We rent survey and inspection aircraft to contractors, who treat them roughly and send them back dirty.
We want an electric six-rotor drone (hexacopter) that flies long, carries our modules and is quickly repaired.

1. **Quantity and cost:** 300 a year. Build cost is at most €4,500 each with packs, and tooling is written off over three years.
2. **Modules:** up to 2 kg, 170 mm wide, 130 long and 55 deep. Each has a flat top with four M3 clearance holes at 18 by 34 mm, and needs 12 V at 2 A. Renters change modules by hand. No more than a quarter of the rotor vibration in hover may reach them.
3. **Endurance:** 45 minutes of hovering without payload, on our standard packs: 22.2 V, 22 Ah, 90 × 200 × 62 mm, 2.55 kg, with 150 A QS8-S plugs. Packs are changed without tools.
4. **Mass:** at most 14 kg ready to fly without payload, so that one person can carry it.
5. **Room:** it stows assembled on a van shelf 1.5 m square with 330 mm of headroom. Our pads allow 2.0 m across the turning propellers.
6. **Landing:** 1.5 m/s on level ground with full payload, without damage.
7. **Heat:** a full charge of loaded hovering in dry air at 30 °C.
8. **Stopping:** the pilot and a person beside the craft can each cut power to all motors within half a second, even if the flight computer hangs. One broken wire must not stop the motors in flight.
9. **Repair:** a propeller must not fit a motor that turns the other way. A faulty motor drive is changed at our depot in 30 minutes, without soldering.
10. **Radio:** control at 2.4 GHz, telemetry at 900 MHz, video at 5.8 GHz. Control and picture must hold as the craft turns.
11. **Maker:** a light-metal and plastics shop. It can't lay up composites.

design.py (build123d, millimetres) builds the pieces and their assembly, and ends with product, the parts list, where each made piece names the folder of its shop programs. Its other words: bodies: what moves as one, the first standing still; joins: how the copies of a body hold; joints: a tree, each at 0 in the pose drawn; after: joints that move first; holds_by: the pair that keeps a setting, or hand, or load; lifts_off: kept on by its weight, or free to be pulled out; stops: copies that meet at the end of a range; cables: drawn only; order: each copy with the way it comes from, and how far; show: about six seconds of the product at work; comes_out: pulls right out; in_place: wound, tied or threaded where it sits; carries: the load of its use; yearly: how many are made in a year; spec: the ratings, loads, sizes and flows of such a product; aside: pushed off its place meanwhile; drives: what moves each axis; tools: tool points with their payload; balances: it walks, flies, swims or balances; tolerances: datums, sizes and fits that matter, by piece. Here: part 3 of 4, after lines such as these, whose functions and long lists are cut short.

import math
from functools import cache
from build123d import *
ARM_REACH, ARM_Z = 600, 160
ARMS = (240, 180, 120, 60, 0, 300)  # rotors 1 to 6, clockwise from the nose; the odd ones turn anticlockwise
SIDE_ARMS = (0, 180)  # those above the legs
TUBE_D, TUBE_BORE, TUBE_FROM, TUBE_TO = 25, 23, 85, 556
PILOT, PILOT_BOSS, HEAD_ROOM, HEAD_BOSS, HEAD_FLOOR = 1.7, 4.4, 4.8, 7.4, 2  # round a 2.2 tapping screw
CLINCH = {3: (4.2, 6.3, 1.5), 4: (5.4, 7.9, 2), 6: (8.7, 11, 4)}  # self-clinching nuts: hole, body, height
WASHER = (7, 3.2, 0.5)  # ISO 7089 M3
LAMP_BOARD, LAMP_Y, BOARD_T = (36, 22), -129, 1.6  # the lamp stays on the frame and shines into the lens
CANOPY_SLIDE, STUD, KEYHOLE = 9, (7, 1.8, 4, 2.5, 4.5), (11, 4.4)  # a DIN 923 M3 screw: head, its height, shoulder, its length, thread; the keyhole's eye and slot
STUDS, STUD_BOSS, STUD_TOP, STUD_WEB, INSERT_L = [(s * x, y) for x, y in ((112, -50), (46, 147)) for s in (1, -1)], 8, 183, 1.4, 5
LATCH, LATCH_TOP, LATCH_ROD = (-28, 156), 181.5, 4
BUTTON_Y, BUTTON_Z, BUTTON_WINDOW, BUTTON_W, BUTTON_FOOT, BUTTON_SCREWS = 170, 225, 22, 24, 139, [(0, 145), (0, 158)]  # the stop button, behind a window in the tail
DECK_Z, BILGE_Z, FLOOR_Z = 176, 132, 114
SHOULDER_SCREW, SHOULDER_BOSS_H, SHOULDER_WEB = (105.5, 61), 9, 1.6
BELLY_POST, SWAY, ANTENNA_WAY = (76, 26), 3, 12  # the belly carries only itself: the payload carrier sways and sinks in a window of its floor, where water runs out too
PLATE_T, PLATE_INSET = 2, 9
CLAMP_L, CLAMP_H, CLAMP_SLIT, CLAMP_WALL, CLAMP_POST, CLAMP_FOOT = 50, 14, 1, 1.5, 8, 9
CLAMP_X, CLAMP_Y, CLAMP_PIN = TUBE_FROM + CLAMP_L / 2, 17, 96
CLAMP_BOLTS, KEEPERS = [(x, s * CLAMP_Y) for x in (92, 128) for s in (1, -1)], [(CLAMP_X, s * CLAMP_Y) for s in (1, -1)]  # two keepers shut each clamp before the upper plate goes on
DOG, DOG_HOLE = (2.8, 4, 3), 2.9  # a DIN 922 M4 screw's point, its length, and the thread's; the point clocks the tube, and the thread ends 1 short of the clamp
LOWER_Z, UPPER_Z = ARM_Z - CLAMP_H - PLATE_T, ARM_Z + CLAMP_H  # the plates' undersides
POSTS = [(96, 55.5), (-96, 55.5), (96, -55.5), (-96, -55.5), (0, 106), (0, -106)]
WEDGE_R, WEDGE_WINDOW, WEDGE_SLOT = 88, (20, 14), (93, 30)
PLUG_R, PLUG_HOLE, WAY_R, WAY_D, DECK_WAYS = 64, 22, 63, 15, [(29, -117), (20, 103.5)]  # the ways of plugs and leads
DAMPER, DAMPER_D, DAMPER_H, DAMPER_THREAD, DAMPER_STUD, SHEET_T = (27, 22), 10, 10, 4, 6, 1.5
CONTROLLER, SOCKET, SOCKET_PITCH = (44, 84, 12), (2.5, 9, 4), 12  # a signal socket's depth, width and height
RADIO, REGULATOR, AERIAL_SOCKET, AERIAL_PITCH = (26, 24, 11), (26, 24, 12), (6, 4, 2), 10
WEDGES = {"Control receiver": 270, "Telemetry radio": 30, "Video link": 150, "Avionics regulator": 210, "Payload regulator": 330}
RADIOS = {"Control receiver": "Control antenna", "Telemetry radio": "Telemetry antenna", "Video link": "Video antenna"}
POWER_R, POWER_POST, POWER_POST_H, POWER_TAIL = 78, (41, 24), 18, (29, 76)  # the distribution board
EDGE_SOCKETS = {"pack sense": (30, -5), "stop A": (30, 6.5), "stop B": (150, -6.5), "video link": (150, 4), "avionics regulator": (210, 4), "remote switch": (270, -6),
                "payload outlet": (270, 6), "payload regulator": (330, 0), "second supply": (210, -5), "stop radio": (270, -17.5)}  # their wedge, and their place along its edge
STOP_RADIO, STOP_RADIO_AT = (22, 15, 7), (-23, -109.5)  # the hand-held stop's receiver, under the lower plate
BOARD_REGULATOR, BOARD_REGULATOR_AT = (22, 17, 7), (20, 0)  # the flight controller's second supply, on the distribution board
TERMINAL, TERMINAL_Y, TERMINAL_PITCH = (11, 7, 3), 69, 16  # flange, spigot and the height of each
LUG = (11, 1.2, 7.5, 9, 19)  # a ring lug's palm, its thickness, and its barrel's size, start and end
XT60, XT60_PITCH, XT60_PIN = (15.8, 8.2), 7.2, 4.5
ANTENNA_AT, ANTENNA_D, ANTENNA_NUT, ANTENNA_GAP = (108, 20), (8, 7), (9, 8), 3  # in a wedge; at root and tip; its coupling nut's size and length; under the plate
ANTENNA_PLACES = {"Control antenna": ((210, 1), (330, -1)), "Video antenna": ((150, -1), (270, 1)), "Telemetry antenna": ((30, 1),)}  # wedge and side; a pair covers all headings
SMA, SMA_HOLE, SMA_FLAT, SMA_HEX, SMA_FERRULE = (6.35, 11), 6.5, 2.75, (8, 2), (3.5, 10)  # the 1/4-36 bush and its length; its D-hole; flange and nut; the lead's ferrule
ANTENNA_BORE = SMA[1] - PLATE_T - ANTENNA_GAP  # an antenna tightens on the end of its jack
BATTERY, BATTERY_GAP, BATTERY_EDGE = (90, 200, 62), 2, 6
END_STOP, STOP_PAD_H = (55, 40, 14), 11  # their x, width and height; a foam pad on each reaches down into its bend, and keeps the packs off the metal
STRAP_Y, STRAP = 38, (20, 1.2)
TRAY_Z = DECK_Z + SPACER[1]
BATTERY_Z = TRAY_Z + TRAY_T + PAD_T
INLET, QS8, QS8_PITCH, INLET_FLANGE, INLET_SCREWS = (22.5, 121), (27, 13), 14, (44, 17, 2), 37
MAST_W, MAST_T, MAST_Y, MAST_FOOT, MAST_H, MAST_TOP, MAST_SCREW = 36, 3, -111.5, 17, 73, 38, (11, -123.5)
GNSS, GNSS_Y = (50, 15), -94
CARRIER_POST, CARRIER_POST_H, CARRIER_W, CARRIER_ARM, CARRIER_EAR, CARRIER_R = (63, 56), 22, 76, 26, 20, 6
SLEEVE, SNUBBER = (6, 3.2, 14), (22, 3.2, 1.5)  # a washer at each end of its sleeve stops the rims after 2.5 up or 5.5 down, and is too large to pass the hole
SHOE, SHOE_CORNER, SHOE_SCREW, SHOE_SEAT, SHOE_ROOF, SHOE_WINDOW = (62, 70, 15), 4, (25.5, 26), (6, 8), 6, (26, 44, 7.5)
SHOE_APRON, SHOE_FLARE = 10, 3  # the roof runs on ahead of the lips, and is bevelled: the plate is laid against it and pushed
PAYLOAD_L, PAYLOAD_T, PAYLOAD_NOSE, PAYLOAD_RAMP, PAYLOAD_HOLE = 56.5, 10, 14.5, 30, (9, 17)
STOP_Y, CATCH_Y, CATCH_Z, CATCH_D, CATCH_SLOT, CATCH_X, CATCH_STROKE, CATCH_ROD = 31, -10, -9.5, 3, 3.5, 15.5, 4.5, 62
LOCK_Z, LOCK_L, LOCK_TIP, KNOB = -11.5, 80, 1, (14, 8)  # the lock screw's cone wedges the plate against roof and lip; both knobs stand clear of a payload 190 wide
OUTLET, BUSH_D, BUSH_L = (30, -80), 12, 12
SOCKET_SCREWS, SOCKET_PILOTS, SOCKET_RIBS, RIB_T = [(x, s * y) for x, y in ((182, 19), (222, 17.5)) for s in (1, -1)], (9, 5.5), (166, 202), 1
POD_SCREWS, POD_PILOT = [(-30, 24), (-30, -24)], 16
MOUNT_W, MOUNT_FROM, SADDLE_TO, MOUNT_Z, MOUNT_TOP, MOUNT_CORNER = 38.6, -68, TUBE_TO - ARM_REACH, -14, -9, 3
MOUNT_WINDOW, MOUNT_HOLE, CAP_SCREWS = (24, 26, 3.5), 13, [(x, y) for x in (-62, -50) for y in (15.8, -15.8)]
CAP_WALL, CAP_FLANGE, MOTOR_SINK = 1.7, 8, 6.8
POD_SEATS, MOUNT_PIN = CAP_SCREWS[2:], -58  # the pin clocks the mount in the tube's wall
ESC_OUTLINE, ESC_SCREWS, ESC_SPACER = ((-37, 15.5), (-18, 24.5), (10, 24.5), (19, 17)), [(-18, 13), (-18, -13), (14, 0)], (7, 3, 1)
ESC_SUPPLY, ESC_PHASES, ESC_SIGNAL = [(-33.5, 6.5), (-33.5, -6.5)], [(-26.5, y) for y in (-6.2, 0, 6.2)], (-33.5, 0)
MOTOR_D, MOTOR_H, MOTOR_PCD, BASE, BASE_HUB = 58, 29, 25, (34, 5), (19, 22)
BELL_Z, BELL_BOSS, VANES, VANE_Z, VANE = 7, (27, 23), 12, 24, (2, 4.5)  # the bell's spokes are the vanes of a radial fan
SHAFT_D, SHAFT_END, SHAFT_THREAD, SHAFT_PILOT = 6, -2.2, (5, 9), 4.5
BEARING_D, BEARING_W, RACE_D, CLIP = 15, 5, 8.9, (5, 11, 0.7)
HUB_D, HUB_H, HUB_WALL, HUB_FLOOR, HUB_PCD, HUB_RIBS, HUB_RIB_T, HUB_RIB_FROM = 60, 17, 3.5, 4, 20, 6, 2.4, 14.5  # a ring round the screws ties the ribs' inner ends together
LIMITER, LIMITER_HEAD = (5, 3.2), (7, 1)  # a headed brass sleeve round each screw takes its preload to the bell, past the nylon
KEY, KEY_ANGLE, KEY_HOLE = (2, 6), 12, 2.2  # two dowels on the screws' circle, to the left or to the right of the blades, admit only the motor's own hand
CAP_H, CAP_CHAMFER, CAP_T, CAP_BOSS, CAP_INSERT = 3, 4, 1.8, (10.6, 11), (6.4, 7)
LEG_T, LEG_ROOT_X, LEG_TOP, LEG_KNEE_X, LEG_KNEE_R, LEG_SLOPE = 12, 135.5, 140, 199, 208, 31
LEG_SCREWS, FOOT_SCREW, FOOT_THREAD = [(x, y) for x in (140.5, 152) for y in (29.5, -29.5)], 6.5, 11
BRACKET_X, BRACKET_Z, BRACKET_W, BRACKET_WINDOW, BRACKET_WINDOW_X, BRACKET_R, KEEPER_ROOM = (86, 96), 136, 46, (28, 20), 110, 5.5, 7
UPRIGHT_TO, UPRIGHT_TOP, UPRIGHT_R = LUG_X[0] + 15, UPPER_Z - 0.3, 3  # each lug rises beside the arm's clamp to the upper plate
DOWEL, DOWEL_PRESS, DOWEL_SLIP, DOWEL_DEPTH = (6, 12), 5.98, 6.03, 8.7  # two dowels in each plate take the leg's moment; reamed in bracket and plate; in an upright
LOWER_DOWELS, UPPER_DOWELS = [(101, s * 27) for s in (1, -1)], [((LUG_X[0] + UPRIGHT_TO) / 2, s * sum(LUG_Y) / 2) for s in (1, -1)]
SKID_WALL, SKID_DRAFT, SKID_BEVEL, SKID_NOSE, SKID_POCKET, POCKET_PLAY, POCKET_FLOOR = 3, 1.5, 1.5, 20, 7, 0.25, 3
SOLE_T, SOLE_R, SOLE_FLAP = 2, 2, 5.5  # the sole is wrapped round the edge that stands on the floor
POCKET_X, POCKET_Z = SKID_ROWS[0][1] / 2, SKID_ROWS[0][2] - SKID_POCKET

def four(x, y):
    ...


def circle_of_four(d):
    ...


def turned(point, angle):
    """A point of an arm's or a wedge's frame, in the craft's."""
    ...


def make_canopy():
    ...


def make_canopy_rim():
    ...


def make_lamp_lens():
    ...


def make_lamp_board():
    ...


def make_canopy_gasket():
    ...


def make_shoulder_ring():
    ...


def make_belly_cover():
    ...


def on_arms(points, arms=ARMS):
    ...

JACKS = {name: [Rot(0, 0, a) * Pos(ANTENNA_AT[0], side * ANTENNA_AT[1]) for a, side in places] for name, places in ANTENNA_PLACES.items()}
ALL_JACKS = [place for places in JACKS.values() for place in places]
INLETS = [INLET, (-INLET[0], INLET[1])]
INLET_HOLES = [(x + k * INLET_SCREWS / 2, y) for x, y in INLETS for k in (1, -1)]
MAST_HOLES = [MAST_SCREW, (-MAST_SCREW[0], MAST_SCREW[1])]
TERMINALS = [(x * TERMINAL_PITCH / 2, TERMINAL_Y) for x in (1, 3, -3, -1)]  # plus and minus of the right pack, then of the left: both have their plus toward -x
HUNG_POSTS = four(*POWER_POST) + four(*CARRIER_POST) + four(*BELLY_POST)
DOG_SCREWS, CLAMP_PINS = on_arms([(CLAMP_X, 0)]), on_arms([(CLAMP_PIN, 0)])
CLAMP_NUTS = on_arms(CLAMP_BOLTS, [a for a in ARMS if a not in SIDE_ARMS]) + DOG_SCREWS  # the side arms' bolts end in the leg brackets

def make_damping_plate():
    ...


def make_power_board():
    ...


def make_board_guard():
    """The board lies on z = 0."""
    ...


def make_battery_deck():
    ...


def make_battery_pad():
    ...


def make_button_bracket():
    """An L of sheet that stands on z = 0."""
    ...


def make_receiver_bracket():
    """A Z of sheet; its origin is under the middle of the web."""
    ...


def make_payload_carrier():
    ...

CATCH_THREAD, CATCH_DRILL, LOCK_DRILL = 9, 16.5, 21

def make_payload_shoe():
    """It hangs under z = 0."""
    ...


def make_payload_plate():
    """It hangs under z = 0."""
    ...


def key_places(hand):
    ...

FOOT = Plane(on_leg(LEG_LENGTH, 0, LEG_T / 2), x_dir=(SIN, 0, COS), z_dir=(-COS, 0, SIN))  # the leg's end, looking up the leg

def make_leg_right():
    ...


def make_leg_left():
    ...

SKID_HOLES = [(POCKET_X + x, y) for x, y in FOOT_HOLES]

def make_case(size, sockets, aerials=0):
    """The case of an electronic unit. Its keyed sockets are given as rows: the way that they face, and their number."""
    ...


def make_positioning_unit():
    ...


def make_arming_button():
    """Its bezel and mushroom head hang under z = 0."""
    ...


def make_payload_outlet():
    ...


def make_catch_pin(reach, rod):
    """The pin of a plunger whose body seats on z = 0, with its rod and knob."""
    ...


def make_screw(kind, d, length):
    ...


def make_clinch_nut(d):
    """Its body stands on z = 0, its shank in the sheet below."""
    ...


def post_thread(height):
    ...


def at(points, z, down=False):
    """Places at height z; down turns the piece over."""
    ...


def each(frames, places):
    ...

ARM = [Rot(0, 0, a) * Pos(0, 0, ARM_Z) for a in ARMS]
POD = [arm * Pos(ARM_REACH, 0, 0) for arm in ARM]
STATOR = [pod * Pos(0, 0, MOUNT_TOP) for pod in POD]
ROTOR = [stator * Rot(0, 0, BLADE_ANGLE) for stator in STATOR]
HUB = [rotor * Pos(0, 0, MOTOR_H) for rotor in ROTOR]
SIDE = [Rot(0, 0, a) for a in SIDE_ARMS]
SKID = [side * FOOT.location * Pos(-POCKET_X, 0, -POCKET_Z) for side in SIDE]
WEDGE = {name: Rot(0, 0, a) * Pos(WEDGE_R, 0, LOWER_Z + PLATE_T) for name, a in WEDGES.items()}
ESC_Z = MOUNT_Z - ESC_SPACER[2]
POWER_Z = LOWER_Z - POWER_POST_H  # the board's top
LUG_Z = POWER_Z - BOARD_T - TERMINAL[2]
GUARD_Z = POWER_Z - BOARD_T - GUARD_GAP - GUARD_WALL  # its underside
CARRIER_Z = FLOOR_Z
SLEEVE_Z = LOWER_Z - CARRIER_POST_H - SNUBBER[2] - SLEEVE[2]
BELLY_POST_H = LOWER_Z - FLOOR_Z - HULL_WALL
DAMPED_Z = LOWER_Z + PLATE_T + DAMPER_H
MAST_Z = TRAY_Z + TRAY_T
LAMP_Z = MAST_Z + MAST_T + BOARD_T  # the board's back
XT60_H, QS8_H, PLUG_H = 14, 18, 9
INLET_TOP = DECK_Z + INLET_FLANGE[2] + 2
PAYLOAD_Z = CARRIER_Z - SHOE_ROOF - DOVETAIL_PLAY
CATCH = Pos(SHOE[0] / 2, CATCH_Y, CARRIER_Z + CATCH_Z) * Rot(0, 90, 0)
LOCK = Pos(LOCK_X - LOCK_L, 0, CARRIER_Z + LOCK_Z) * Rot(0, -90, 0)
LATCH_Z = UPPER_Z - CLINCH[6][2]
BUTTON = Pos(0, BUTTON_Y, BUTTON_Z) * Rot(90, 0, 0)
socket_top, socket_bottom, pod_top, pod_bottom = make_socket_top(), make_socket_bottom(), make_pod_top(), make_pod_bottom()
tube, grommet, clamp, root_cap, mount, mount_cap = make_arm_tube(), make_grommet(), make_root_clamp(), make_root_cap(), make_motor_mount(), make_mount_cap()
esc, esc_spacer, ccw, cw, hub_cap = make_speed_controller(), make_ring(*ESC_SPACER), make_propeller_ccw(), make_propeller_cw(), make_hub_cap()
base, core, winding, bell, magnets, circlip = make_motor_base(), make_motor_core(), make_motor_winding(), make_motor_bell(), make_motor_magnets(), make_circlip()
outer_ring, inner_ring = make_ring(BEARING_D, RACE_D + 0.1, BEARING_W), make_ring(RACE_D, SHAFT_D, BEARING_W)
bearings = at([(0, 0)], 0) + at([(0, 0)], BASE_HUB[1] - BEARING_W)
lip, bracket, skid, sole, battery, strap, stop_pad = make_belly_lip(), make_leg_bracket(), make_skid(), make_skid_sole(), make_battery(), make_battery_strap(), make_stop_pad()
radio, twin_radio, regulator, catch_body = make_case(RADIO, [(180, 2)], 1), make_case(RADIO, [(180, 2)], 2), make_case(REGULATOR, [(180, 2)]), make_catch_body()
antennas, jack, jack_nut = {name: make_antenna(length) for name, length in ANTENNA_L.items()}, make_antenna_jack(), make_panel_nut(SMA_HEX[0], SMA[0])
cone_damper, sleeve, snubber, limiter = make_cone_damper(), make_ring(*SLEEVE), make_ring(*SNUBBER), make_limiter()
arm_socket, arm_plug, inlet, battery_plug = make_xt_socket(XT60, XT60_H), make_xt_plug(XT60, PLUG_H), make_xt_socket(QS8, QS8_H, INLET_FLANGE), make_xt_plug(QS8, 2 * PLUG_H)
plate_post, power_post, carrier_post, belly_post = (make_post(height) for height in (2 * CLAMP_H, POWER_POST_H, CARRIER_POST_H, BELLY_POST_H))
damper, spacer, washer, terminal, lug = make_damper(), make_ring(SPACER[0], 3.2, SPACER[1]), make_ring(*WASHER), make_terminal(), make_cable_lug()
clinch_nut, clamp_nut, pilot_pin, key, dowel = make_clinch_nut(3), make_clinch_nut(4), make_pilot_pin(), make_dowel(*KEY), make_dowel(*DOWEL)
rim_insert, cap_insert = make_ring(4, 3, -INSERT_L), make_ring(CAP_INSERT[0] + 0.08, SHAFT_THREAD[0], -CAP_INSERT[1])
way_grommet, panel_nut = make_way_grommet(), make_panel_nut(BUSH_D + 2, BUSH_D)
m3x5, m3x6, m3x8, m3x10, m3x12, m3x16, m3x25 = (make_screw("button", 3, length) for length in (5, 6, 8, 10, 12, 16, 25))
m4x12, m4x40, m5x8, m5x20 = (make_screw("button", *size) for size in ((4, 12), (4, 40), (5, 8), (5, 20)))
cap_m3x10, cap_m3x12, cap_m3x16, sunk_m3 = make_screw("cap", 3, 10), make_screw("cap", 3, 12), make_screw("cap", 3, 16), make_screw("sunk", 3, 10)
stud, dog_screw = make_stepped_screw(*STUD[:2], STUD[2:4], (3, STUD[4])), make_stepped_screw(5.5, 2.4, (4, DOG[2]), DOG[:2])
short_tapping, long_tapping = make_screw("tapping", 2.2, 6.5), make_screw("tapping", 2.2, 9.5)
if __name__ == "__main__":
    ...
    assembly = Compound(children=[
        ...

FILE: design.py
        *[p * dog_screw for p in at(DOG_SCREWS, LOWER_Z - CLINCH[4][2], True)],  # Tube screw
        *[p * m4x40 for p in at(on_arms(CLAMP_BOLTS), DECK_Z)],  # Clamp bolt
        *[p * clamp_nut for p in at(CLAMP_NUTS, LOWER_Z, True)],  # Clamp nut
        *[arm * tube for arm in ARM],  # Arm tube
        *[p * grommet for p in each(ARM, [Pos(TUBE_FROM, 0, 0) * Rot(0, -90, 0), Pos(TUBE_TO, 0, 0) * Rot(0, 90, 0)])],  # Grommet
        *[arm * socket_top for arm in ARM],  # Socket top
        *[arm * socket_bottom for arm in ARM],  # Socket bottom
        *[p * short_tapping for p in each(ARM, at(SOCKET_SCREWS, -HEAD_FLOOR, True))],  # Socket screw
        *[pod * mount for pod in POD],  # Motor mount
        *[pod * mount_cap for pod in POD],  # Mount cap
        *[p * cap_m3x16 for p in each(POD, at(CAP_SCREWS, CLAMP_SLIT / 2 + CAP_FLANGE))],  # Cap screw
        *[p * esc_spacer for p in each(POD, at(ESC_SCREWS, ESC_Z))],  # Controller spacer
        *[p * esc for p in each(POD, at([(0, 0)], ESC_Z, True))],  # Speed controller
        *[p * m3x6 for p in each(POD, at(ESC_SCREWS, ESC_Z - BOARD_T, True))],  # Controller screw
        *[pod * pod_top for pod in POD],  # Pod top
        *[pod * pod_bottom for pod in POD],  # Pod bottom
        *[p * washer for p in each(POD, at(POD_SEATS, MOUNT_Z - HEAD_FLOOR, True))],  # Pod washer
        *[p * m3x8 for p in each(POD, at(POD_SEATS, MOUNT_Z - HEAD_FLOOR - WASHER[2], True))],  # Pod seat screw
        *[p * long_tapping for p in each(POD, at(POD_SCREWS, -HEAD_FLOOR, True))],  # Pod screw
        *[stator * base for stator in STATOR],  # Motor base
        *[stator * core for stator in STATOR],  # Motor core
        *[stator * winding for stator in STATOR],  # Motor winding
        *[p * outer_ring for p in each(STATOR, bearings)],  # Motor bearing outer ring
        *[p * inner_ring for p in each(ROTOR, bearings)],  # Motor bearing inner ring
        *[rotor * bell for rotor in ROTOR],  # Motor bell
        *[rotor * magnets for rotor in ROTOR],  # Motor magnets
        *[rotor * Pos(0, 0, -CLIP[2]) * circlip for rotor in ROTOR],  # Motor circlip
        *[p * sunk_m3 for p in each(POD, at(circle_of_four(MOTOR_PCD), MOUNT_Z, True))],  # Motor screw
        *[p * key for k, hub in enumerate(HUB) for p in each([hub], at(key_places((-1) ** k), -KEY[1] / 2))],  # Propeller key
        *[hub * ccw for hub in HUB[0::2]],  # Propeller CCW
        *[hub * cw for hub in HUB[1::2]],  # Propeller CW
        *[p * limiter for p in each(HUB, at(circle_of_four(HUB_PCD), 0))],  # Propeller sleeve
        *[p * cap_m3x10 for p in each(HUB, at(circle_of_four(HUB_PCD), HUB_FLOOR + LIMITER_HEAD[1]))],  # Propeller screw
        *[hub * Pos(0, 0, HUB_H) * hub_cap for hub in HUB],  # Hub cap
        *[p * cap_insert for p in each(HUB, at([(0, 0)], HUB_H - CAP_BOSS[1], True))],  # Cap insert
        *[side * bracket for side in SIDE],  # Leg bracket
        *[p * dowel for p in each(SIDE, at(LOWER_DOWELS, BRACKET_Z) + at(UPPER_DOWELS, UPRIGHT_TOP - DOWEL_DEPTH))],  # Bracket dowel
        SIDE[0] * make_leg_right(),  # Right leg-1
        SIDE[1] * make_leg_left(),  # Left leg-1
        *[p * m5x20 for p in each(SIDE, at(LEG_SCREWS, LEG_TOP - LEG_T, True))],  # Leg screw
        *[p * skid for p in SKID],  # Skid
        *[p * Pos(0, 0, -SOLE_T) * sole for p in SKID],  # Skid sole
        *[p * m4x12 for p in each(SKID, at(SKID_HOLES, POCKET_Z - POCKET_FLOOR, True))],  # Skid screw
        *[p * damper for p in at(four(*DAMPER), LOWER_Z + PLATE_T)],  # Damper
        Pos(0, 0, DAMPED_Z) * make_damping_plate(),  # Damping plate-1
        *[p * m3x5 for p in at(four(*DAMPER), DAMPED_Z + SHEET_T)],  # Damper screw
        Pos(0, 0, DAMPED_Z + SHEET_T) * make_case(CONTROLLER, [(0, 6), (180, 6), (270, 3)]),  # Flight controller-1
        WEDGE["Control receiver"] * twin_radio,  # Control receiver-1
        WEDGE["Telemetry radio"] * radio,  # Telemetry radio-1
        WEDGE["Video link"] * twin_radio,  # Video link-1
        WEDGE["Avionics regulator"] * regulator,  # Avionics regulator-1
        WEDGE["Payload regulator"] * regulator,  # Payload regulator-1
        at([STOP_RADIO_AT], LOWER_Z, True)[0] * make_case(STOP_RADIO, [(270, 1)]),  # Stop receiver-1
        *[p * jack for p in each(ALL_JACKS, at([(0, 0)], LOWER_Z + PLATE_T))],  # Antenna jack
        *[p * jack_nut for p in each(ALL_JACKS, at([(0, 0)], LOWER_Z, True))],  # Antenna nut
        *[p * Pos(0, 0, LOWER_Z - ANTENNA_GAP) * antennas["Control antenna"] for p in JACKS["Control antenna"]],  # Control antenna
        *[p * Pos(0, 0, LOWER_Z - ANTENNA_GAP) * antennas["Video antenna"] for p in JACKS["Video antenna"]],  # Video antenna
        JACKS["Telemetry antenna"][0] * Pos(0, 0, LOWER_Z - ANTENNA_GAP) * antennas["Telemetry antenna"],  # Telemetry antenna-1
        *[p * m3x8 for p in at(HUNG_POSTS, LOWER_Z + PLATE_T)],  # Post screw
        *[p * power_post for p in at(four(*POWER_POST), LOWER_Z, True)],  # Board post
        Pos(0, 0, POWER_Z - BOARD_T) * make_power_board(),  # Distribution board-1
        Pos(*BOARD_REGULATOR_AT, POWER_Z) * make_case(BOARD_REGULATOR, []),  # Board regulator-1
        Pos(0, 0, POWER_Z - BOARD_T) * make_board_guard(),  # Board guard-1
        *[p * m3x12 for p in at(four(*POWER_POST), GUARD_Z, True)],  # Board screw
        *[p * terminal for p in at(TERMINALS, POWER_Z - BOARD_T)],  # Board terminal
        *[p * lug for p in at(TERMINALS, LUG_Z)],  # Cable lug
        *[p * m5x8 for p in at(TERMINALS, LUG_Z - LUG[1], True)],  # Terminal screw
        *[Rot(0, 0, a) * Pos(PLUG_R, 0, POWER_Z) * Rot(0, 0, -90) * arm_socket for a in ARMS],  # Arm socket
        *[Rot(0, 0, a) * Pos(PLUG_R, 0, POWER_Z + XT60_H) * Rot(0, 0, -90) * arm_plug for a in ARMS],  # Arm plug
        Pos(0, 0, 0) * make_shoulder_ring(),  # Shoulder ring-1
        *[p * long_tapping for p in at(four(*SHOULDER_SCREW), DECK_Z)],  # Shoulder screw
        Pos(0, 0, 0) * make_belly_cover(),  # Belly cover-1
        *[Rot(0, 0, a) * lip for a in (0, 180)],  # Belly lip
        *[p * belly_post for p in at(four(*BELLY_POST), LOWER_Z, True)],  # Belly post

        *[p * carrier_post for p in at(four(*CARRIER_POST), LOWER_Z, True)],  # Carrier post
        *[p * cone_damper for p in at(four(*CARRIER_POST), CARRIER_Z)],  # Payload damper
        *[p * sleeve for p in at(four(*CARRIER_POST), SLEEVE_Z)],  # Damper sleeve
        *[p * snubber for p in at(four(*CARRIER_POST), SLEEVE_Z + SLEEVE[2]) + at(four(*CARRIER_POST), SLEEVE_Z, True)],  # Snubbing washer
        *[p * m3x25 for p in at(four(*CARRIER_POST), SLEEVE_Z - SNUBBER[2], True)],  # Carrier screw
        Pos(0, 0, CARRIER_Z) * make_payload_carrier(),  # Payload carrier-1
        *[p * washer for p in at(four(*BELLY_POST), FLOOR_Z, True)],  # Belly washer
        *[p * m3x10 for p in at(four(*BELLY_POST), FLOOR_Z - WASHER[2], True)],  # Belly screw
        Pos(0, 0, CARRIER_Z) * make_payload_shoe(),  # Payload shoe-1
        *[p * cap_m3x12 for p in at(four(*SHOE_SCREW), CARRIER_Z - SHOE_SEAT[1], True)],  # Shoe screw
        at([(0, STOP_Y)], CARRIER_Z - SHOE_ROOF, True)[0] * make_screw("cap", 3, 5),  # Stop screw-1
        Pos(0, 0, PAYLOAD_Z) * make_payload_plate(),  # Payload plate-1
        CATCH * catch_body,  # Catch body-1
        CATCH * make_catch_pin(SHOE[0] / 2 - CATCH_X, CATCH_ROD),  # Catch pin-1
        LOCK * make_screw("thumb", 4, LOCK_L),  # Lock screw-1
        Pos(0, 0, DECK_Z) * make_button_bracket(),  # Button bracket-1
        *[p * m3x6 for p in at(BUTTON_SCREWS, DECK_Z + PLATE_T)],  # Button screw
        BUTTON * make_arming_button(),  # Arming button-1
        Pos(*OUTLET, CARRIER_Z) * make_payload_outlet(),  # Payload outlet-1
        *[p * Pos(0, 0, PLATE_T) * panel_nut for p in (BUTTON, Pos(*OUTLET, CARRIER_Z))],  # Panel nut
        *[p * inlet for p in at(INLETS, DECK_Z)],  # Battery inlet
        *[p * m3x6 for p in at(INLET_HOLES, DECK_Z + INLET_FLANGE[2])],  # Inlet screw
        *[p * battery_plug for p in at(INLETS, INLET_TOP)],  # Battery plug
        *[p * spacer for p in at(POSTS + MAST_HOLES, DECK_Z)],  # Deck spacer
        Pos(0, 0, TRAY_Z) * make_battery_deck(),  # Battery deck-1
        *[p * m3x12 for p in at(POSTS, MAST_Z)],  # Deck screw
        Pos(0, 0, MAST_Z) * make_battery_pad(),  # Battery pad-1
        *[Plane((x, y, TRAY_Z + END_STOP[2] - STOP_PAD_H / 2), (1, 0, 0), (0, y, 0)).location * stop_pad for x, y in four(END_STOP[0], BATTERY[1] / 2)],  # Stop pad
        *[Pos(s * (BATTERY[0] + BATTERY_GAP) / 2, 0, BATTERY_Z) * battery for s in (1, -1)],  # Battery
        *[Pos(0, s * STRAP_Y, TRAY_Z) * strap for s in (1, -1)],  # Battery strap
        Pos(0, MAST_Y, MAST_Z) * make_receiver_bracket(),  # Receiver bracket-1
        *[p * m3x16 for p in at(MAST_HOLES, LAMP_Z)],  # Bracket screw
        Pos(0, GNSS_Y, MAST_Z + MAST_H) * make_positioning_unit(),  # Positioning unit-1
        Pos(0, 0, DECK_Z) * make_canopy_gasket(),  # Canopy gasket-1
        Pos(0, 0, 0) * make_canopy_rim(),  # Canopy rim-1
        *[p * rim_insert for p in at(STUDS, UPPER_Z + STUD[3], True)],  # Rim insert
        Pos(0, 0, 0) * make_lamp_lens(),  # Lamp lens-1
        Pos(0, LAMP_Y, LAMP_Z) * Rot(0, 180, 0) * make_lamp_board(),  # Lamp board-1
        Pos(0, 0, 0) * make_canopy(),  # Canopy-1
        *[p * stud for p in at(STUDS, UPPER_Z, True)],  # Canopy screw
        at([LATCH], UPPER_Z, True)[0] * make_clinch_nut(6),  # Latch nut-1
        at([LATCH], LATCH_Z, True)[0] * catch_body,  # Latch body-1
        at([LATCH], LATCH_Z, True)[0] * make_catch_pin(LATCH_TOP - LATCH_Z, LATCH_ROD),  # Latch pin-1
    ])


# ======== The product

def of(name, *numbers):
    return [f"{name}-{n}" for n in numbers]


def upto(name, count):
    return of(name, *range(1, count + 1))


def share(name, k, count):
    """The k-th lot of count copies."""
    return of(name, *range((k - 1) * count + 1, k * count + 1))


def put(copies, way=None, travel=30):
    return {"put": copies, **({"from": list(way), "travel": travel} if way else {})}


def made(folder, material, finish, **more):
    return {"folder": folder, "material": material, "finish": finish, **more}


def bought(name, material, finish, grams, **more):
    return {"bought": name, "material": material, "finish": finish, "grams": grams, **more}


def standard(name):
    return {"bought": name, "material": "stainless steel", "finish": "stainless steel"}


def threads(points, d, z0, z1, male=False):
    return [{"male": male, "d": d, "pitch": {3: 0.5, 4: 0.7, 5: 0.8, 6: 1, SMA[0]: 25.4 / 36, 12: 0.75}[d], "from": [x, y, z0], "to": [x, y, z1]} for x, y in points]


def post_threads(height):
    return threads([(0, 0)], 3, height, height - post_thread(height)) + threads([(0, 0)], 3, 0, post_thread(height))


def dowel_holes(seat, holes, position):
    """Reamed holes, measured from the face that seats and from the first and third of them."""
    return {"general": "ISO 2768-mK", "datums": [list(p) for p in (seat, holes[0], holes[2])], "features": [{"at": list(p), "size": "H7", "position": position} for p in holes]}


def cable(d, colour, *way, angle=0):
    """Through points, each with its heading, in the frame of the arm or wedge at that angle."""
    return {"d": d, "finish": f"{colour} rubber", "through": [["frame", list(turned(p, angle)), list(turned(heading, angle))] for p, heading in way]}


def twin(colour, *way, angle=0, d=1.3, apart=(0, 0, 1)):
    """A lead and its black return, side by side."""
    return [cable(d, core, *(([v + s * d / 2 * u for v, u in zip(p, apart)], heading) for p, heading in way), angle=angle) for s, core in ((1, colour), (-1, "black"))]


UP, DOWN, OUT, IN, AFT, FORE = (0, 0, 1), (0, 0, -1), (1, 0, 0), (-1, 0, 0), (0, 1, 0), (0, -1, 0)
SIX = range(1, 7)
WHITE, BLACK, ANODISED = "#f0f0f0 plastic", "#2a2a2c plastic", "#242426 anodised"
MOTOR = "brushless outrunner motor 5813, 280 rpm/V, 22.2 V 800 W"
CATCH_NAME, LATCH_NAME = "spring index plunger M6 with a long pull rod, 3 mm pin, 4.5 mm stroke", "spring index plunger M6, 3 mm pin, 4.5 mm stroke"
CONE_NAME = "rubber cone vibration mount for a 20 mm hole, 12 N/mm, with bonded sleeve"
ANTENNA_THREAD = threads([(0, 0)], SMA[0], 0, -ANTENNA_BORE)
DAMPER_THREADS = threads([(0, 0)], 3, DAMPER_H, DAMPER_H - DAMPER_THREAD) + threads([(0, 0)], 3, 0, -DAMPER_STUD, True)
STATOR_PARTS = lambda k: [f"Motor base-{k}", f"Motor core-{k}", f"Motor winding-{k}", *share("Motor bearing outer ring", k, 2)]
ROTOR_PARTS = lambda k: [f"Motor bell-{k}", f"Motor magnets-{k}", f"Motor circlip-{k}", *share("Motor bearing inner ring", k, 2)]
PROPELLER = lambda k: f"Propeller {'CCW' if k % 2 else 'CW'}-{(k + 1) // 2}"
LEGS = ("Right leg-1", "Left leg-1")
CLINCHED = {"Lower plate-1": upto("Clinch nut", 4) + upto("Clamp nut", len(CLAMP_NUTS)) + upto("Pilot pin", 6),
            "Upper plate-1": of("Clinch nut", *range(5, 13)) + ["Latch nut-1"], "Payload carrier-1": share("Clinch nut", 4, 4)}


def arm_steps(k):
    """Motor, mount and controller are wired on the bench, and changed as one; the arm's plugs are then drawn through the tube."""
    out = turned(OUT, ARMS[k - 1])
    return [put([f"Arm tube-{k}"]), put([f"Grommet-{2 * k - 1}"], [-v for v in out], 10), put([f"Grommet-{2 * k}"], out, 10),
            {"group": f"drive {k}", "steps": [put([f"Motor mount-{k}"]), put([f"Pilot pin-{k + 6}"], DOWN, 10), put(STATOR_PARTS(k) + ROTOR_PARTS(k), UP),
                                              put(share("Motor screw", k, 4), DOWN, 15), put(share("Propeller key", k, 2), UP, 10), put(share("Controller spacer", k, 3), DOWN, 10),
                                              put([f"Speed controller-{k}"], DOWN, 10), put(share("Controller screw", k, 3), DOWN, 10)]},
            put([f"@drive {k}"], DOWN, 70), put([f"Mount cap-{k}"], UP), put(share("Cap screw", k, 4), UP),
            put([f"Pod bottom-{k}"], DOWN), put(share("Pod washer", k, 2), DOWN, 20), put(share("Pod seat screw", k, 2), DOWN, 20),
            put([f"Pod top-{k}"], UP, 45), put(share("Pod screw", k, 2), DOWN, 40),
            put([f"Socket top-{k}"], UP), put([f"Socket bottom-{k}"], DOWN), put(share("Socket screw", k, 4), DOWN, 25)]


def leg_steps(k):
    down_leg = turned(tuple(-FOOT.z_dir), SIDE_ARMS[k - 1])
    return [put([LEGS[k - 1]]), put([f"Skid-{k}"], down_leg, 15), put([f"Skid sole-{k}"], down_leg, 10), put(share("Skid screw", k, 2), down_leg, 25)]


PORT_Z, UNIT_Z = DAMPED_Z + SHEET_T + CONTROLLER[2] / 2, LOWER_Z + PLATE_T + RADIO[2] / 2
POWER_EDGE, EDGE_Z, BEND = POWER_R * math.cos(math.radians(30)), POWER_Z + 3, 5.7  # the mouths of the distribution board's edge sockets; a thin lead's bend


def port(side, slot):
    """One of the flight controller's side sockets, counted from the nose."""
    return (side * (CONTROLLER[0] / 2 - SOCKET[0]), (slot - 2.5) * SOCKET_PITCH, PORT_Z), (side, 0, 0)


def nose_port(slot):
    return (slot * SOCKET_PITCH, SOCKET[0] - CONTROLLER[1] / 2, PORT_Z), FORE


def in_wedge(angle, *way):
    return [(turned(p, angle), turned(heading, angle)) for p, heading in way]


def unit_port(name, side):
    return in_wedge(WEDGES[name], ((WEDGE_R - RADIO[0] / 2 + SOCKET[0], side * SOCKET_PITCH / 2, UNIT_Z), OUT))[0]


def backward(*way):
    return [(p, tuple(-v for v in heading)) for p, heading in way[::-1]]


def from_edge(name, shift=0.0):
    """Out of an edge socket of the distribution board, in a loop back over it, and up through the lower plate."""
    angle, y = EDGE_SOCKETS[name]
    return in_wedge(angle, ((POWER_EDGE - 3, y + shift, EDGE_Z), OUT), ((POWER_EDGE + BEND, y + shift, EDGE_Z + BEND), UP), ((POWER_EDGE, 0.7 * y + shift, EDGE_Z + 2 * BEND), IN),
                    ((POWER_EDGE - BEND, 0.4 * y + shift, EDGE_Z + 3 * BEND), UP))


def feed(socket, unit, colour="red", d=1.8):
    return twin(colour, *from_edge(socket), unit_port(unit, -1), d=d, apart=turned(AFT, WEDGES[unit]))


def coax(unit, socket, wedge, side):
    """From one of a radio's aerial sockets to a jack; to another wedge it runs under the upper plate, past the arms' roots."""
    start = WEDGES[unit]
    turn = (wedge - start + 180) % 360 - 180
    way, high = int(math.copysign(1, turn)), UPPER_Z - 4
    points = in_wedge(start, ((WEDGE_R + AERIAL_SOCKET[0], socket * AERIAL_PITCH / 2, LOWER_Z + PLATE_T + RADIO[2] - AERIAL_SOCKET[2]), UP))
    if turn:
        points += in_wedge(start, ((TUBE_FROM - 3, way * 15, high - 2), (-2, way * 2, 0.5)))
        points += [point for a in range(start + way * 30, start + turn, way * 30) for point in in_wedge(a, ((TUBE_FROM - 9.5 - 1.5 * way, 0, high), (0, way, 0)))]
        points += in_wedge(wedge, ((WEDGE_R + 2, side * 17, high - 1), OUT))
    else:
        points += in_wedge(wedge, ((WEDGE_R + 13, side * 11, high - 4), (1, side * 1.2, 0)))
    return cable(1.4, "black", *points, *in_wedge(wedge, ((ANTENNA_AT[0], side * ANTENNA_AT[1], LOWER_Z + PLATE_T + SMA_FERRULE[1]), DOWN)))


def stop_lead(socket, side, *way):
    """Each of the button's contacts has a pair of its own, between the battery plugs."""
    x, (way_x, way_y) = 1.5 * side, DECK_WAYS[1]
    return twin("orange", *from_edge(socket), ((side * 38, 57, UPPER_Z - 4), (-side, 1, 0)), *way, ((way_x + x, way_y + 1, DECK_Z), UP), ((10 + x, 110 + x, BATTERY_Z + 2), (-2, 1, 0)),
                ((x, INLET[1], BATTERY_Z + 2), AFT), ((x, BUTTON_FOOT + 2, BUTTON_Z - 20), UP), ((0, BUTTON_Y - BUSH_L - 5, BUTTON_Z + side * 2.5), AFT), apart=OUT)


def arm_cables(angle):
    in_pod = lambda x, y, z: (ARM_REACH + x, y, ARM_Z + z)
    start, heading = port(1 if angle in (300, 0, 60) else -1, {240: 0, 300: 0, 0: 2, 180: 3, 60: 5, 120: 5}[angle])
    power = [cable(3.5, colour, ((PLUG_R, s * XT60_PITCH / 2, POWER_Z + XT60_H + PLUG_H), UP), ((PLUG_R + 13, s * XT60_PITCH / 2, ARM_Z), OUT), ((CLAMP_X, s * XT60_PITCH / 2, ARM_Z), OUT),
                   (in_pod(SADDLE_TO - 3, s * 4.8, -1), OUT), (in_pod(*pad, ESC_Z), DOWN), angle=angle) for s, colour, pad in zip((1, -1), ("red", "black"), ESC_SUPPLY)]
    signal = twin("white", (turned(start, -angle), turned(heading, -angle)), ((PLUG_R + 8, 0, ARM_Z + 5), OUT), ((CLAMP_X, 0, ARM_Z + 5), OUT),
                  (in_pod(SADDLE_TO - 3, 0, -1), OUT), (in_pod(*ESC_SIGNAL, ESC_Z), DOWN), angle=angle, apart=AFT)
    phases = [cable(3.5, colour, (in_pod(-BASE[0] / 2 - 0.5, 0.7 * y, MOUNT_TOP + BASE[1] - 1.2), IN), (in_pod(x, y, ESC_Z), DOWN), angle=angle)
              for colour, (x, y) in zip(("yellow", "blue", "black"), ESC_PHASES)]
    return [*power, *signal, *phases]


def battery_cables(k):
    """Both packs, plugs and inlets are wired alike: plus at the square end, minus at the cut corners."""
    (centre, y), leads = INLETS[k], []
    pack, lug_y, lug_z = math.copysign(BATTERY[0] + BATTERY_GAP, centre) / 2, TERMINAL_Y + LUG[4], LUG_Z - LUG[1] + LUG[2] / 2 - 0.3
    for offset_x, colour, (lug_x, _) in zip((-QS8_PITCH / 2, QS8_PITCH / 2), ("red", "black"), TERMINALS[2 * k:]):
        x = centre + offset_x
        leads += [cable(6.3, colour, ((pack + offset_x, BATTERY[1] / 2, BATTERY_Z + 52), AFT), (((pack + centre) / 2 + offset_x + (pack - centre) / 4, y, BATTERY_Z + 42), (centre - pack, 14, -36)),
                        ((x, y, INLET_TOP + 2 * PLUG_H), DOWN)),
                  cable(6.3, colour, ((x, y, INLET_TOP - QS8_H), DOWN), (((x + lug_x) / 2, y - 9.5, lug_z + 10), (lug_x - x, -30, -30)), ((lug_x, lug_y, lug_z), FORE))]
    return leads


LOCK_TURN, LOCK_OUT = 2 * 360, 22 * 360  # it frees the plate; it leaves its thread
ROTOR_SPIN = lambda turns: {f"rotor {k}": 360 * turns * (1 if k % 2 else -1) for k in SIX}

product = {
    "name": "Industrial hexacopter with faceted canopy",
    "yearly": 300,
    "pieces": {
        "Canopy": made("canopy", "ASA", WHITE),
        "Canopy rim": made("canopy_rim", "ASA", WHITE),
        "Lamp lens": made("lamp_lens", "resin", "#b01828 plastic"),
        "Lamp board": made("lamp_board", "FR4", "green"),
        "Canopy gasket": made("canopy_gasket", "foam", "black rubber"),
        "Shoulder ring": made("shoulder_ring", "ASA", BLACK),
        "Belly cover": made("belly_cover", "ASA", BLACK),
        "Belly lip": made("belly_lip", "ASA", BLACK),
        "Lower plate": made("lower_plate", "aluminium 7075-T6", ANODISED),
        "Upper plate": made("upper_plate", "aluminium 7075-T6", ANODISED),
        "Root clamp": made("root_clamp", "aluminium 6061-T6", ANODISED),
        "Root cap": made("root_cap", "aluminium 6061-T6", ANODISED),
        "Damping plate": made("damping_plate", "aluminium 5052-H32", ANODISED),
        "Distribution board": made("power_board", "FR4", "green"),
        "Board guard": made("board_guard", "PC-ABS V0", BLACK),
        "Battery deck": made("battery_deck", "aluminium 5052-H32", ANODISED),
        "Battery pad": made("battery_pad", "foam", "black rubber"),
        "Stop pad": made("stop_pad", "foam", "black rubber"),
        "Receiver bracket": made("receiver_bracket", "aluminium 5052-H32", ANODISED),
        "Button bracket": made("button_bracket", "aluminium 5052-H32", ANODISED),
        "Payload carrier": made("payload_carrier", "aluminium 7075-T6", ANODISED),
        "Payload shoe": made("payload_shoe", "aluminium 6061-T6", ANODISED),
        "Payload plate": made("payload_plate", "aluminium 6061-T6", ANODISED),
        "Socket top": made("socket_top", "PA6-GF30", BLACK),
        "Socket bottom": made("socket_bottom", "PA6-GF30", BLACK),
        "Pod top": made("pod_top", "ASA", WHITE),
        "Pod bottom": made("pod_bottom", "ASA", WHITE),
        "Motor mount": made("motor_mount", "aluminium 7075-T6", ANODISED),
        "Mount cap": made("mount_cap", "aluminium 6061-T6", ANODISED),
        "Speed controller": made("speed_controller", "FR4", "green"),
        "Propeller CCW": made("propeller_ccw", "PA6-GF30", "#404042 plastic"),
        "Propeller CW": made("propeller_cw", "PA6-GF30", "#404042 plastic"),
        "Hub cap": made("hub_cap", "PA6-GF30", "#404042 plastic"),
        "Leg bracket": made("leg_bracket", "aluminium 7075-T6", ANODISED),
        "Right leg": made("leg_right", "aluminium 7075-T6", ANODISED),
        "Left leg": made("leg_left", "aluminium 7075-T6", ANODISED),
        "Skid": made("skid", "PA6-GF30", BLACK),
        "Skid sole": made("skid_sole", "rubber CR", "black rubber"),
        "Motor base": bought(MOTOR, "aluminium", ANODISED, 16, threads=threads(circle_of_four(MOTOR_PCD), 3, 0, BASE[1])),
        "Motor core": bought(MOTOR, "steel", "steel", 66),
        "Motor winding": bought(MOTOR, "copper", "copper", 52),
        "Motor bearing outer ring": bought(MOTOR, "steel", "steel", 2.7),
        "Motor bearing inner ring": bought(MOTOR, "steel", "steel", 1.2),
        "Motor bell": bought(MOTOR, "steel", "#242426 paint", 62, threads=threads(circle_of_four(HUB_PCD), 3, MOTOR_H, BELL_BOSS[1])
                             + threads([(0, 0)], SHAFT_THREAD[0], MOTOR_H + SHAFT_PILOT + SHAFT_THREAD[1], MOTOR_H + SHAFT_PILOT, True)),
        "Motor magnets": bought(MOTOR, "steel", "nickel", 25),
        "Motor circlip": bought(MOTOR, "steel", "blackened steel", 0.3),
        "Arm tube": bought("roll-wrapped carbon fibre tube 25 x 23, cut to 471 and drilled in a jig", "carbon fibre", "#2c2c2e plastic", 55),
        "Grommet": bought("cable bush for a 23 mm bore", "rubber", "black rubber", 1),
        "Plate grommet": bought("grommet for a 15 mm hole in 2 mm sheet", "rubber", "black rubber", 0.7),
        "Battery": bought("lithium polymer battery 6S 22.2 V 22 Ah 25C with protection board and thermistor", "plastic", "#27407a plastic", 2550),
        "Battery strap": bought("hook-and-loop battery strap 20 mm", "fabric", "black fabric", 10),
        "Battery plug": bought("QS8-S anti-spark plug 150 A", "PA6", BLACK, 19),
        "Battery inlet": bought("QS8 panel socket 150 A", "PA6", BLACK, 19),
        "Board terminal": bought("solder terminal M5 150 A", "brass", "nickel", 2.4, threads=threads([(0, 0)], 5, -TERMINAL[2], TERMINAL[2])),
        "Cable lug": bought("tubular ring lug M5 for 8 AWG", "copper", "nickel", 3),
        "Arm socket": bought("XT60 board socket 60 A", "PA6", "#e0b020 plastic", 3.5),
        "Arm plug": bought("XT60 plug 60 A", "PA6", "#e0b020 plastic", 3.5),
        "Flight controller": bought("flight controller 5 V 3 W with two supply inputs, inertial unit and barometer", "plastic", "#45484c plastic", 49),
        "Positioning unit": bought("GNSS receiver with compass 5 V 0.5 W", "plastic", BLACK, 32),
        "Control receiver": bought("control receiver 2.4 GHz 5 V 0.5 W with antenna diversity and three isolated switch outputs", "plastic", BLACK, 12),
        "Telemetry radio": bought("telemetry radio 900 MHz 5 V 1 W", "plastic", "#45484c plastic", 16),
        "Video link": bought("digital video transmitter 5.8 GHz 12 V 4 W for two antennas", "aluminium", "aluminium", 20),
        "Avionics regulator": bought("step-down regulator 25 V to 5 V 3 A", "aluminium", "#a02820 paint", 14),
        "Payload regulator": bought("step-down regulator 25 V to 12 V 3 A", "aluminium", "#a02820 paint", 14),
        "Board regulator": bought("step-down regulator 25 V to 5 V 3 A for soldering", "plastic", BLACK, 5),
        "Stop receiver": bought("radio stop receiver 2.4 GHz 5 V 0.5 W, 0.1 s, with built-in antenna, two isolated switch outputs and hand-held transmitter", "plastic", BLACK, 6),
        "Control antenna": bought("quarter-wave stub antenna 2.4 GHz 50 ohm, RP-SMA", "plastic", BLACK, 3.5, threads=ANTENNA_THREAD),
        "Video antenna": bought("quarter-wave stub antenna 5.8 GHz 50 ohm, RP-SMA", "plastic", BLACK, 3, threads=ANTENNA_THREAD),
        "Telemetry antenna": bought("helical stub antenna 900 MHz 50 ohm, RP-SMA", "plastic", BLACK, 5, threads=ANTENNA_THREAD),
        "Antenna jack": bought("RP-SMA bulkhead jack on a 1.37 mm coaxial lead with MMCX plug", "brass", "brass", 3.5, threads=threads([(0, 0)], SMA[0], -SMA[1], 0, True)),
        "Antenna nut": bought("panel nut 1/4-36", "brass", "brass", 0.4, threads=threads([(0, 0)], SMA[0], 0, 2)),
        "Arming button": bought("12 mm latching stop button with two gold-plated break contacts 30 V 2 A", "aluminium", "#b01828 paint", 7, threads=threads([(0, 0)], BUSH_D, BUSH_L, 0, True)),
        "Panel nut": bought("panel nut M12 x 0.75", "brass", "nickel", 1, threads=threads([(0, 0)], BUSH_D, 0, 2)),
        "Payload outlet": bought("8-pin panel socket 12 V 3 A", "brass", "nickel", 6, threads=threads([(0, 0)], BUSH_D, BUSH_L, 0, True)),
        "Catch body": bought(CATCH_NAME, "stainless steel", "stainless steel", 3, threads=threads([(0, 0)], 6, 0, 2 - CATCH_THREAD, True)),
        "Catch pin": bought(CATCH_NAME, "stainless steel", "stainless steel", 11),
        "Latch body": bought(LATCH_NAME, "stainless steel", "stainless steel", 3, threads=threads([(0, 0)], 6, 0, 2 - CATCH_THREAD, True)),
        "Latch pin": bought(LATCH_NAME, "stainless steel", "stainless steel", 4),
        "Lock screw": bought("knurled thumb screw M4 x 80 with cone point", "stainless steel", "stainless steel", 12, threads=threads([(0, 0)], 4, 0, -LOCK_L, True)),
        "Damper": bought("silicone gel vibration mount 10 x 10, 0.4 N/mm, M3 stud and thread", "silicone", "#3060b0 rubber", 2, threads=DAMPER_THREADS),
        # With 2 kg the four sag 0.5, and with the carrier's arms swing at 20 Hz, so they pass a seventh of the rotors' 58 Hz; in pitch they give 150 N m a radian.
        # A landing at 1.5 m/s just takes up their travel. Beyond it, or should they tear, the carrier bears on the snubbing washers, and never on belly or board
        "Payload damper": bought(CONE_NAME, "rubber", "black rubber", 2),
        "Damper sleeve": bought(CONE_NAME, "aluminium", ANODISED, 0.8),
        "Snubbing washer": bought("snubbing washer 22 x 3.2 x 1.5", "aluminium", ANODISED, 1.5),
        "Plate standoff": bought("hexagon standoff M3 x 28", "aluminium", "aluminium", 1.6, threads=post_threads(2 * CLAMP_H)),
        "Belly post": bought("hexagon standoff M3 x 28", "aluminium", "aluminium", 1.6, threads=post_threads(BELLY_POST_H)),
        "Carrier post": bought("hexagon standoff M3 x 22", "aluminium", "aluminium", 1.2, threads=post_threads(CARRIER_POST_H)),
        "Board post": bought("nylon hexagon standoff M3 x 18", "PA6", WHITE, 0.4, threads=post_threads(POWER_POST_H)),
        "Deck spacer": bought("spacer 6 x 3.2 x 3", "aluminium", "aluminium", 0.2),
        "Controller spacer": bought("nylon retaining washer M3, 1 thick", "PA6", WHITE, 0.04),
        "Canopy screw": bought("shoulder screw DIN 923 M3x2.5", "stainless steel", "#242426 paint", 1, threads=threads([(0, 0)], 3, -STUD[3], -STUD[3] - STUD[4], True)),
        "Tube screw": bought("dog-point screw DIN 922 M4x3x4", "stainless steel", "stainless steel", 0.9, threads=threads([(0, 0)], 4, 0, -DOG[2], True)),
        "Pilot pin": bought("press-in pilot pin 3 x 3 with knurled shank", "stainless steel", "stainless steel", 0.2),
        "Bracket dowel": bought("hardened dowel pin ISO 8734 6 m6 x 12", "stainless steel", "stainless steel", 2.6),
        # The propeller's screws take 1 N m: 1.7 kN each, or 145 MPa on the brass
        "Propeller sleeve": bought("headed knurled compression limiter for M3, 5 x 4", "brass", "brass", 0.6),
        "Leg screw": {"bought": "ISO7380 M5x20", "material": "steel", "finish": "blackened steel"},  # class 10.9
        "Rim insert": {"bought": f"INSERT M3x{INSERT_L}"},
        # Its locking element holds 0.2 N m either way; starting or braking the cap takes 0.003
        "Cap insert": bought("knurled self-locking heat-set insert M5 x 7", "brass", "brass", 0.8, threads=threads([(0, 0)], SHAFT_THREAD[0], 0, -CAP_INSERT[1])),
        # The pod seat, belly, canopy and terminal screws come with a dry nylon locking patch, which does no harm to the ASA and PC-ABS round them
        # All the rest that end in a plain metal thread, but for the thumb screw, take medium thread-locker, which is not drawn
        # The clinch nuts and pins are of the hardened kind, for 7075
        **{name: standard(size) for size, names in {
            "CLINCH M3": ("Clinch nut",), "CLINCH M4": ("Clamp nut",), "CLINCH M6": ("Latch nut",), "ISO2338 2x6": ("Propeller key",),
            "ISO7089 M3": ("Pod washer", "Belly washer"), "ISO7380 M3x5": ("Damper screw",), "ISO7380 M3x6": ("Controller screw", "Inlet screw", "Button screw"),
            "ISO7380 M3x8": ("Pod seat screw", "Post screw"), "ISO7380 M3x10": ("Standoff screw", "Belly screw"), "ISO7380 M3x12": ("Deck screw", "Board screw"),
            "ISO7380 M3x16": ("Bracket screw",), "ISO7380 M3x25": ("Keeper screw", "Carrier screw"), "ISO7380 M4x12": ("Skid screw",), "ISO7380 M4x40": ("Clamp bolt",),
            "ISO7380 M5x8": ("Terminal screw",), "ISO10642 M3x10": ("Motor screw",), "ISO4762 M3x5": ("Stop screw",), "ISO4762 M3x10": ("Propeller screw",),
            "ISO4762 M3x12": ("Shoe screw",), "ISO4762 M3x16": ("Cap screw",), "TAPPING 2.2x6.5": ("Socket screw",),
            "TAPPING 2.2x9.5": ("Pod screw", "Shoulder screw")}.items() for name in names},
    },
    "bodies": {
        "frame": ["Lower plate-1"],
        **{f"propeller {k}": [*ROTOR_PARTS(k), PROPELLER(k), *share("Propeller key", k, 2), *share("Propeller sleeve", k, 4), *share("Propeller screw", k, 4), f"Hub cap-{k}", f"Cap insert-{k}"]
           for k in SIX},
        "payload": ["Payload plate-1"],
        "catch": ["Catch pin-1"],
        "lock": ["Lock screw-1"],
        "canopy": ["Canopy rim-1", "Canopy-1", "Lamp lens-1", *upto("Rim insert", 4), *upto("Canopy screw", 4)],
        "latch": ["Latch pin-1"],
    },
    "joins": [
        # Clamp bolts take 1.5 N m; cap screws take 0.6, and then hold 20 N m about the tube, where the rotor asks for 5
        *([f"{piece}-{k}", f"Arm tube-{k}", "clamp"] for k in SIX for piece in ("Root clamp", "Root cap", "Motor mount", "Mount cap", "Socket top", "Socket bottom")),
        *([grommet, f"Arm tube-{k}", "press"] for k in SIX for grommet in share("Grommet", k, 2)),
        *([nut, plate, "press"] for plate, nuts in CLINCHED.items() for nut in nuts),
        *([f"Pilot pin-{k + 6}", f"Motor mount-{k}", "press"] for k in SIX),
        *([key, f"Motor bell-{k}", "press"] for k in SIX for key in share("Propeller key", k, 2)),
        *([pin, f"Leg bracket-{k}", "press"] for k in (1, 2) for pin in share("Bracket dowel", k, 4)),
        *([f"Cap insert-{k}", f"Hub cap-{k}", "press"] for k in SIX),  # these, the propellers' sleeves and the rim's inserts are knurled and melted in
        *([bush, PROPELLER(k), "press"] for k in SIX for bush in share("Propeller sleeve", k, 4)),
        *([insert, "Canopy rim-1", "press"] for insert in upto("Rim insert", 4)),
        *([part, "Distribution board-1", "solder"] for part in upto("Arm socket", 6) + upto("Board terminal", 4) + ["Board regulator-1"]),
        *([f"Arm plug-{k}", f"Arm socket-{k}", "press"] for k in SIX),  # these and the battery plugs hold by their sprung contacts, and pull out by hand
        *([f"Battery plug-{k}", f"Battery inlet-{k}", "press"] for k in (1, 2)),
        *([f"Battery strap-{k}", piece, "tie"] for k in (1, 2) for piece in ("Battery deck-1", "Battery-1", "Battery-2")),  # closed by hook and loop
        # Radios and regulators shed their heat into the plate: they are bonded with thermally conductive tape, 0.25 thick, of 0.6 W/m K or more
        *([f"{name}-1", "Lower plate-1", "glue"] for name in WEDGES),
        ["Flight controller-1", "Damping plate-1", "glue"], ["Positioning unit-1", "Receiver bracket-1", "glue"], ["Stop receiver-1", "Lower plate-1", "glue"],  # these sit on double-sided tape
        *(join for k in (1, 2) for join in ([f"Belly lip-{k}", "Belly cover-1", "glue"], [f"Skid sole-{k}", f"Skid-{k}", "glue"])),
        ["Canopy-1", "Canopy rim-1", "glue"], ["Lamp lens-1", "Canopy rim-1", "glue"], ["Canopy gasket-1", "Shoulder ring-1", "glue"],
        *([pad, "Battery deck-1", "glue"] for pad in ("Battery pad-1", *upto("Stop pad", 4))),
    ],
    "joints": [
        *({"name": f"rotor {k}", "type": "hinge", "on": "frame", "moves": f"propeller {k}", "at": list(STATOR[k - 1].position), "axis": list(UP)} for k in SIX),
        {"name": "catch", "type": "slide", "on": "frame", "moves": "catch", "at": list(CATCH.position), "axis": list(OUT), "range": [0, CATCH_STROKE]},
        {"name": "lock", "type": "screw", "on": "frame", "moves": "lock", "at": list(LOCK.position), "axis": list(IN), "pitch": 0.7, "range": [0, LOCK_OUT], "comes_out": True},
        {"name": "payload", "type": "slide", "on": "frame", "moves": "payload", "at": [0, 0, PAYLOAD_Z], "axis": list(FORE), "range": [0, SHOE[1] + SHOE_APRON],
         "after": {"catch": CATCH_STROKE, "lock": LOCK_TURN}, "comes_out": True, "holds_by": ["Catch pin-1", "Payload plate-1"]},
        {"name": "latch", "type": "slide", "on": "frame", "moves": "latch", "at": [*LATCH, LATCH_Z], "axis": list(DOWN), "range": [0, CATCH_STROKE]},
        {"name": "canopy", "type": "slide", "on": "frame", "moves": "canopy", "at": [0, 0, DECK_Z], "axis": list(AFT), "range": [0, CANOPY_SLIDE],
         "after": {"latch": CATCH_STROKE}, "lifts_off": True, "holds_by": ["Latch pin-1", "Canopy rim-1"]},  # at the slide's end only
    ],
    "stops": [{"joint": "payload", "at": 0, "between": ["Payload plate-1", "Stop screw-1"]}, {"joint": "lock", "at": 0, "between": ["Lock screw-1", "Payload plate-1"]},
              {"joint": "canopy", "at": 0, "between": ["Canopy screw-1", "Upper plate-1"]}, {"joint": "canopy", "at": CANOPY_SLIDE, "between": ["Canopy rim-1", "Battery deck-1"]}],
    # 0.034 N m an ampere: 0.8 N m at 24 A, 1.2 N m at 36 A. Hovering with 2 kg takes 23 N, 3460 rpm and 0.6 N m of each rotor;
    # the controllers stop at 4800 rpm, where a rotor gives 44 N for 1.17 N m, and the six lift twice the loaded weight.
    # Each bell draws about 2.3 l/s through the 800 mm2 of its pod's louvres: on a 30 C day the winding stands near 80 C in hover, and 115 C at rated torque.
    "drives": [{"joint": f"rotor {k}", "by": [f"Motor core-{k}", f"Motor bell-{k}"], "rated": 0.8, "peak": 1.2, "speed": 28800, "brake": False} for k in SIX],
    "tools": [{"on": "Payload plate-1", "at": [0, 0, PAYLOAD_Z - PAYLOAD_T], "payload_kg": 2}],
    "balances": True,

    # Rails: 22.2 V from two protected packs, 60 A in hover and 216 A peak, by two QS8-S plugs of 150 A each and 8 AWG leads to the distribution board's screw terminals.
    #        The board has a switching transistor and a 40 A fuse for each arm, and a 3 A fuse for each regulator; its guard covers the solder side and parts the terminals.
    #        5 V 3 A from the avionics regulator to the flight controller, which feeds receiver, telemetry radio, positioning unit and lamp.
    #        5 V 3 A from the board's own regulator to the flight controller's second input, and to the stop receiver; either supply holds alone.
    #        12 V 3 A from the payload regulator, back through the distribution board to the video link and the payload outlet.
    # Motors 1 to 6: each has its speed controller in the pod, reached through the tube by an XT60 plug, a 14 AWG pair and a signal pair;
    #        three 14 AWG phase leads rise to the winding. There is no brake or encoder: the controller reads the back EMF.
    #        Its shunt holds the winding to 36 A, and its thermistor lowers that limit when the board is hot.
    # Sensors: inertial unit and barometer in the flight controller; positioning unit by its mast lead; the packs' voltage and current, and both stop loops, by the board's sense lead.
    # Radios: a 50 ohm lead from each aerial socket to its jack; the control receiver and the video link use whichever of their two antennas is clear.
    # Stop: the six transistors are off when the packs are plugged in. The transmitter latches them on, from outside the rotors, by one switch output of the control receiver.
    #        The latch has two channels, each with its own latching plug, lead and contact of the tail button, and either holds alone; both ride out a break of 0.2 s.
    #        The button, or the receiver's two other outputs, drop both in 0.3 s and take the power from all six controllers, whatever the flight controller does.
    #        While the button is in they can't be switched on, and letting it out doesn't switch them on. The flight controller won't take off with a loop open.
    #        The hand-held transmitter drops both channels too, through the stop receiver's two outputs; they close to stop, so a broken lead there drops nothing.
    "cables": [
        *(lead for a in ARMS for lead in arm_cables(a)),
        *battery_cables(0), *battery_cables(1),
        *feed("avionics regulator", "Avionics regulator"), *feed("payload regulator", "Payload regulator"), *feed("video link", "Video link"),
        cable(1.8, "yellow", *from_edge("payload regulator", 2.7), unit_port("Payload regulator", 1)),  # its 12 V
        *feed("remote switch", "Control receiver", "orange", 1.3),
        *(lead for name, start in (("Avionics regulator", port(-1, 1)), ("Telemetry radio", port(1, 4)), ("Control receiver", nose_port(0)))
          for lead in twin("grey", start, unit_port(name, 1))),
        *(coax(unit, 2 * k + 1 - len(ANTENNA_PLACES[name]), *place) for unit, name in RADIOS.items() for k, place in enumerate(ANTENNA_PLACES[name])),
        *twin("grey", *from_edge("pack sense"), *backward(port(1, 3)), apart=AFT),
        *twin("red", *from_edge("second supply"), *backward(port(-1, 2)), apart=AFT),  # the flight controller's second 5 V
        cable(2.4, "orange", ((EDGE_SOCKETS["stop radio"][1], 3 - POWER_EDGE, EDGE_Z), FORE),
              ((STOP_RADIO_AT[0], STOP_RADIO_AT[1] + STOP_RADIO[1] / 2 - SOCKET[0], LOWER_Z - STOP_RADIO[2] / 2), FORE)),  # stop receiver: its supply and both outputs
        *stop_lead("stop A", 1, ((21, 88, UPPER_Z - 6), (-1, 8, 0))), *stop_lead("stop B", -1, ((4, 90, UPPER_Z - 7), (4, 3, 0))),
        cable(3, "black", nose_port(1), ((22, -100, PORT_Z), FORE), ((*DECK_WAYS[0], UPPER_Z), UP), ((*DECK_WAYS[0], BATTERY_Z + 20), UP),
              ((20.5, GNSS_Y - 11, MAST_Z + MAST_H), UP)),  # positioning unit
        *twin("red", nose_port(-1), ((18, -104, PORT_Z + 3), (1, -2, 0)), ((25.5, -116, DECK_Z), UP), ((19.8, -124, LAMP_Z - 3), FORE), ((15, LAMP_Y - 4.5, LAMP_Z - 3), IN),
              ((11, LAMP_Y - 4.5, LAMP_Z - 3), IN), d=1, apart=AFT),  # lamp
        *twin("grey", port(1, 1), *in_wedge(WEDGES["Payload regulator"], ((WAY_R - 2, -4, LOWER_Z), DOWN)), ((50, -52, LOWER_Z - 4), (-1, -2, 0)),
              ((OUTLET[0] + 3, OUTLET[1], CARRIER_Z + BUSH_L), DOWN), apart=AFT),  # payload data
        *twin("blue", ((OUTLET[0], OUTLET[1] + 3.5, CARRIER_Z + BUSH_L), UP), ((17, -65, LOWER_Z - 5), (-2, 3, 0)), ((-14, -14, LOWER_Z - 5), (-1, 1, 0)),
              *in_wedge(WEDGES["Video link"], ((WAY_R - 11, 9, LOWER_Z - 9), (3, -1, 0)), ((WAY_R - 1, 4, LOWER_Z), UP)), unit_port("Video link", 1), apart=(0.7, 0.7, 0)),  # payload video
        *twin("red", ((EDGE_SOCKETS["payload outlet"][1], 3 - POWER_EDGE, EDGE_Z), FORE), ((18, OUTLET[1] - 2, EDGE_Z + 8), (2, 0, 1)),
              ((OUTLET[0] - 2, OUTLET[1], CARRIER_Z + BUSH_L), DOWN), d=1.8, apart=(0.7, 0.7, 0)),  # payload 12 V
    ],
    "order": [
        put(["Lower plate-1"]), put(CLINCHED["Lower plate-1"], DOWN), put(upto("Tube screw", 6), DOWN), put(upto("Plate grommet", 5), UP),
        put(upto("Plate standoff", 6), UP), put(upto("Standoff screw", 6), DOWN),
        put(upto("Board post", 4) + upto("Carrier post", 4) + upto("Belly post", 4), DOWN), put(upto("Post screw", 12) + upto("Antenna jack", 5), UP), put(upto("Antenna nut", 5) + ["Stop receiver-1"], DOWN),
        put(upto("Damper", 4), UP), put(["Damping plate-1"], UP), put(upto("Damper screw", 4), UP), put(["Flight controller-1"], UP), put([f"{name}-1" for name in WEDGES], UP),
        {"group": "power board", "steps": [put(["Distribution board-1"]), put(upto("Arm socket", 6) + ["Board regulator-1"], UP), put(upto("Board terminal", 4), DOWN)]},
        put(["@power board"], DOWN, 45), put(["Board guard-1"], DOWN), put(upto("Board screw", 4), DOWN),
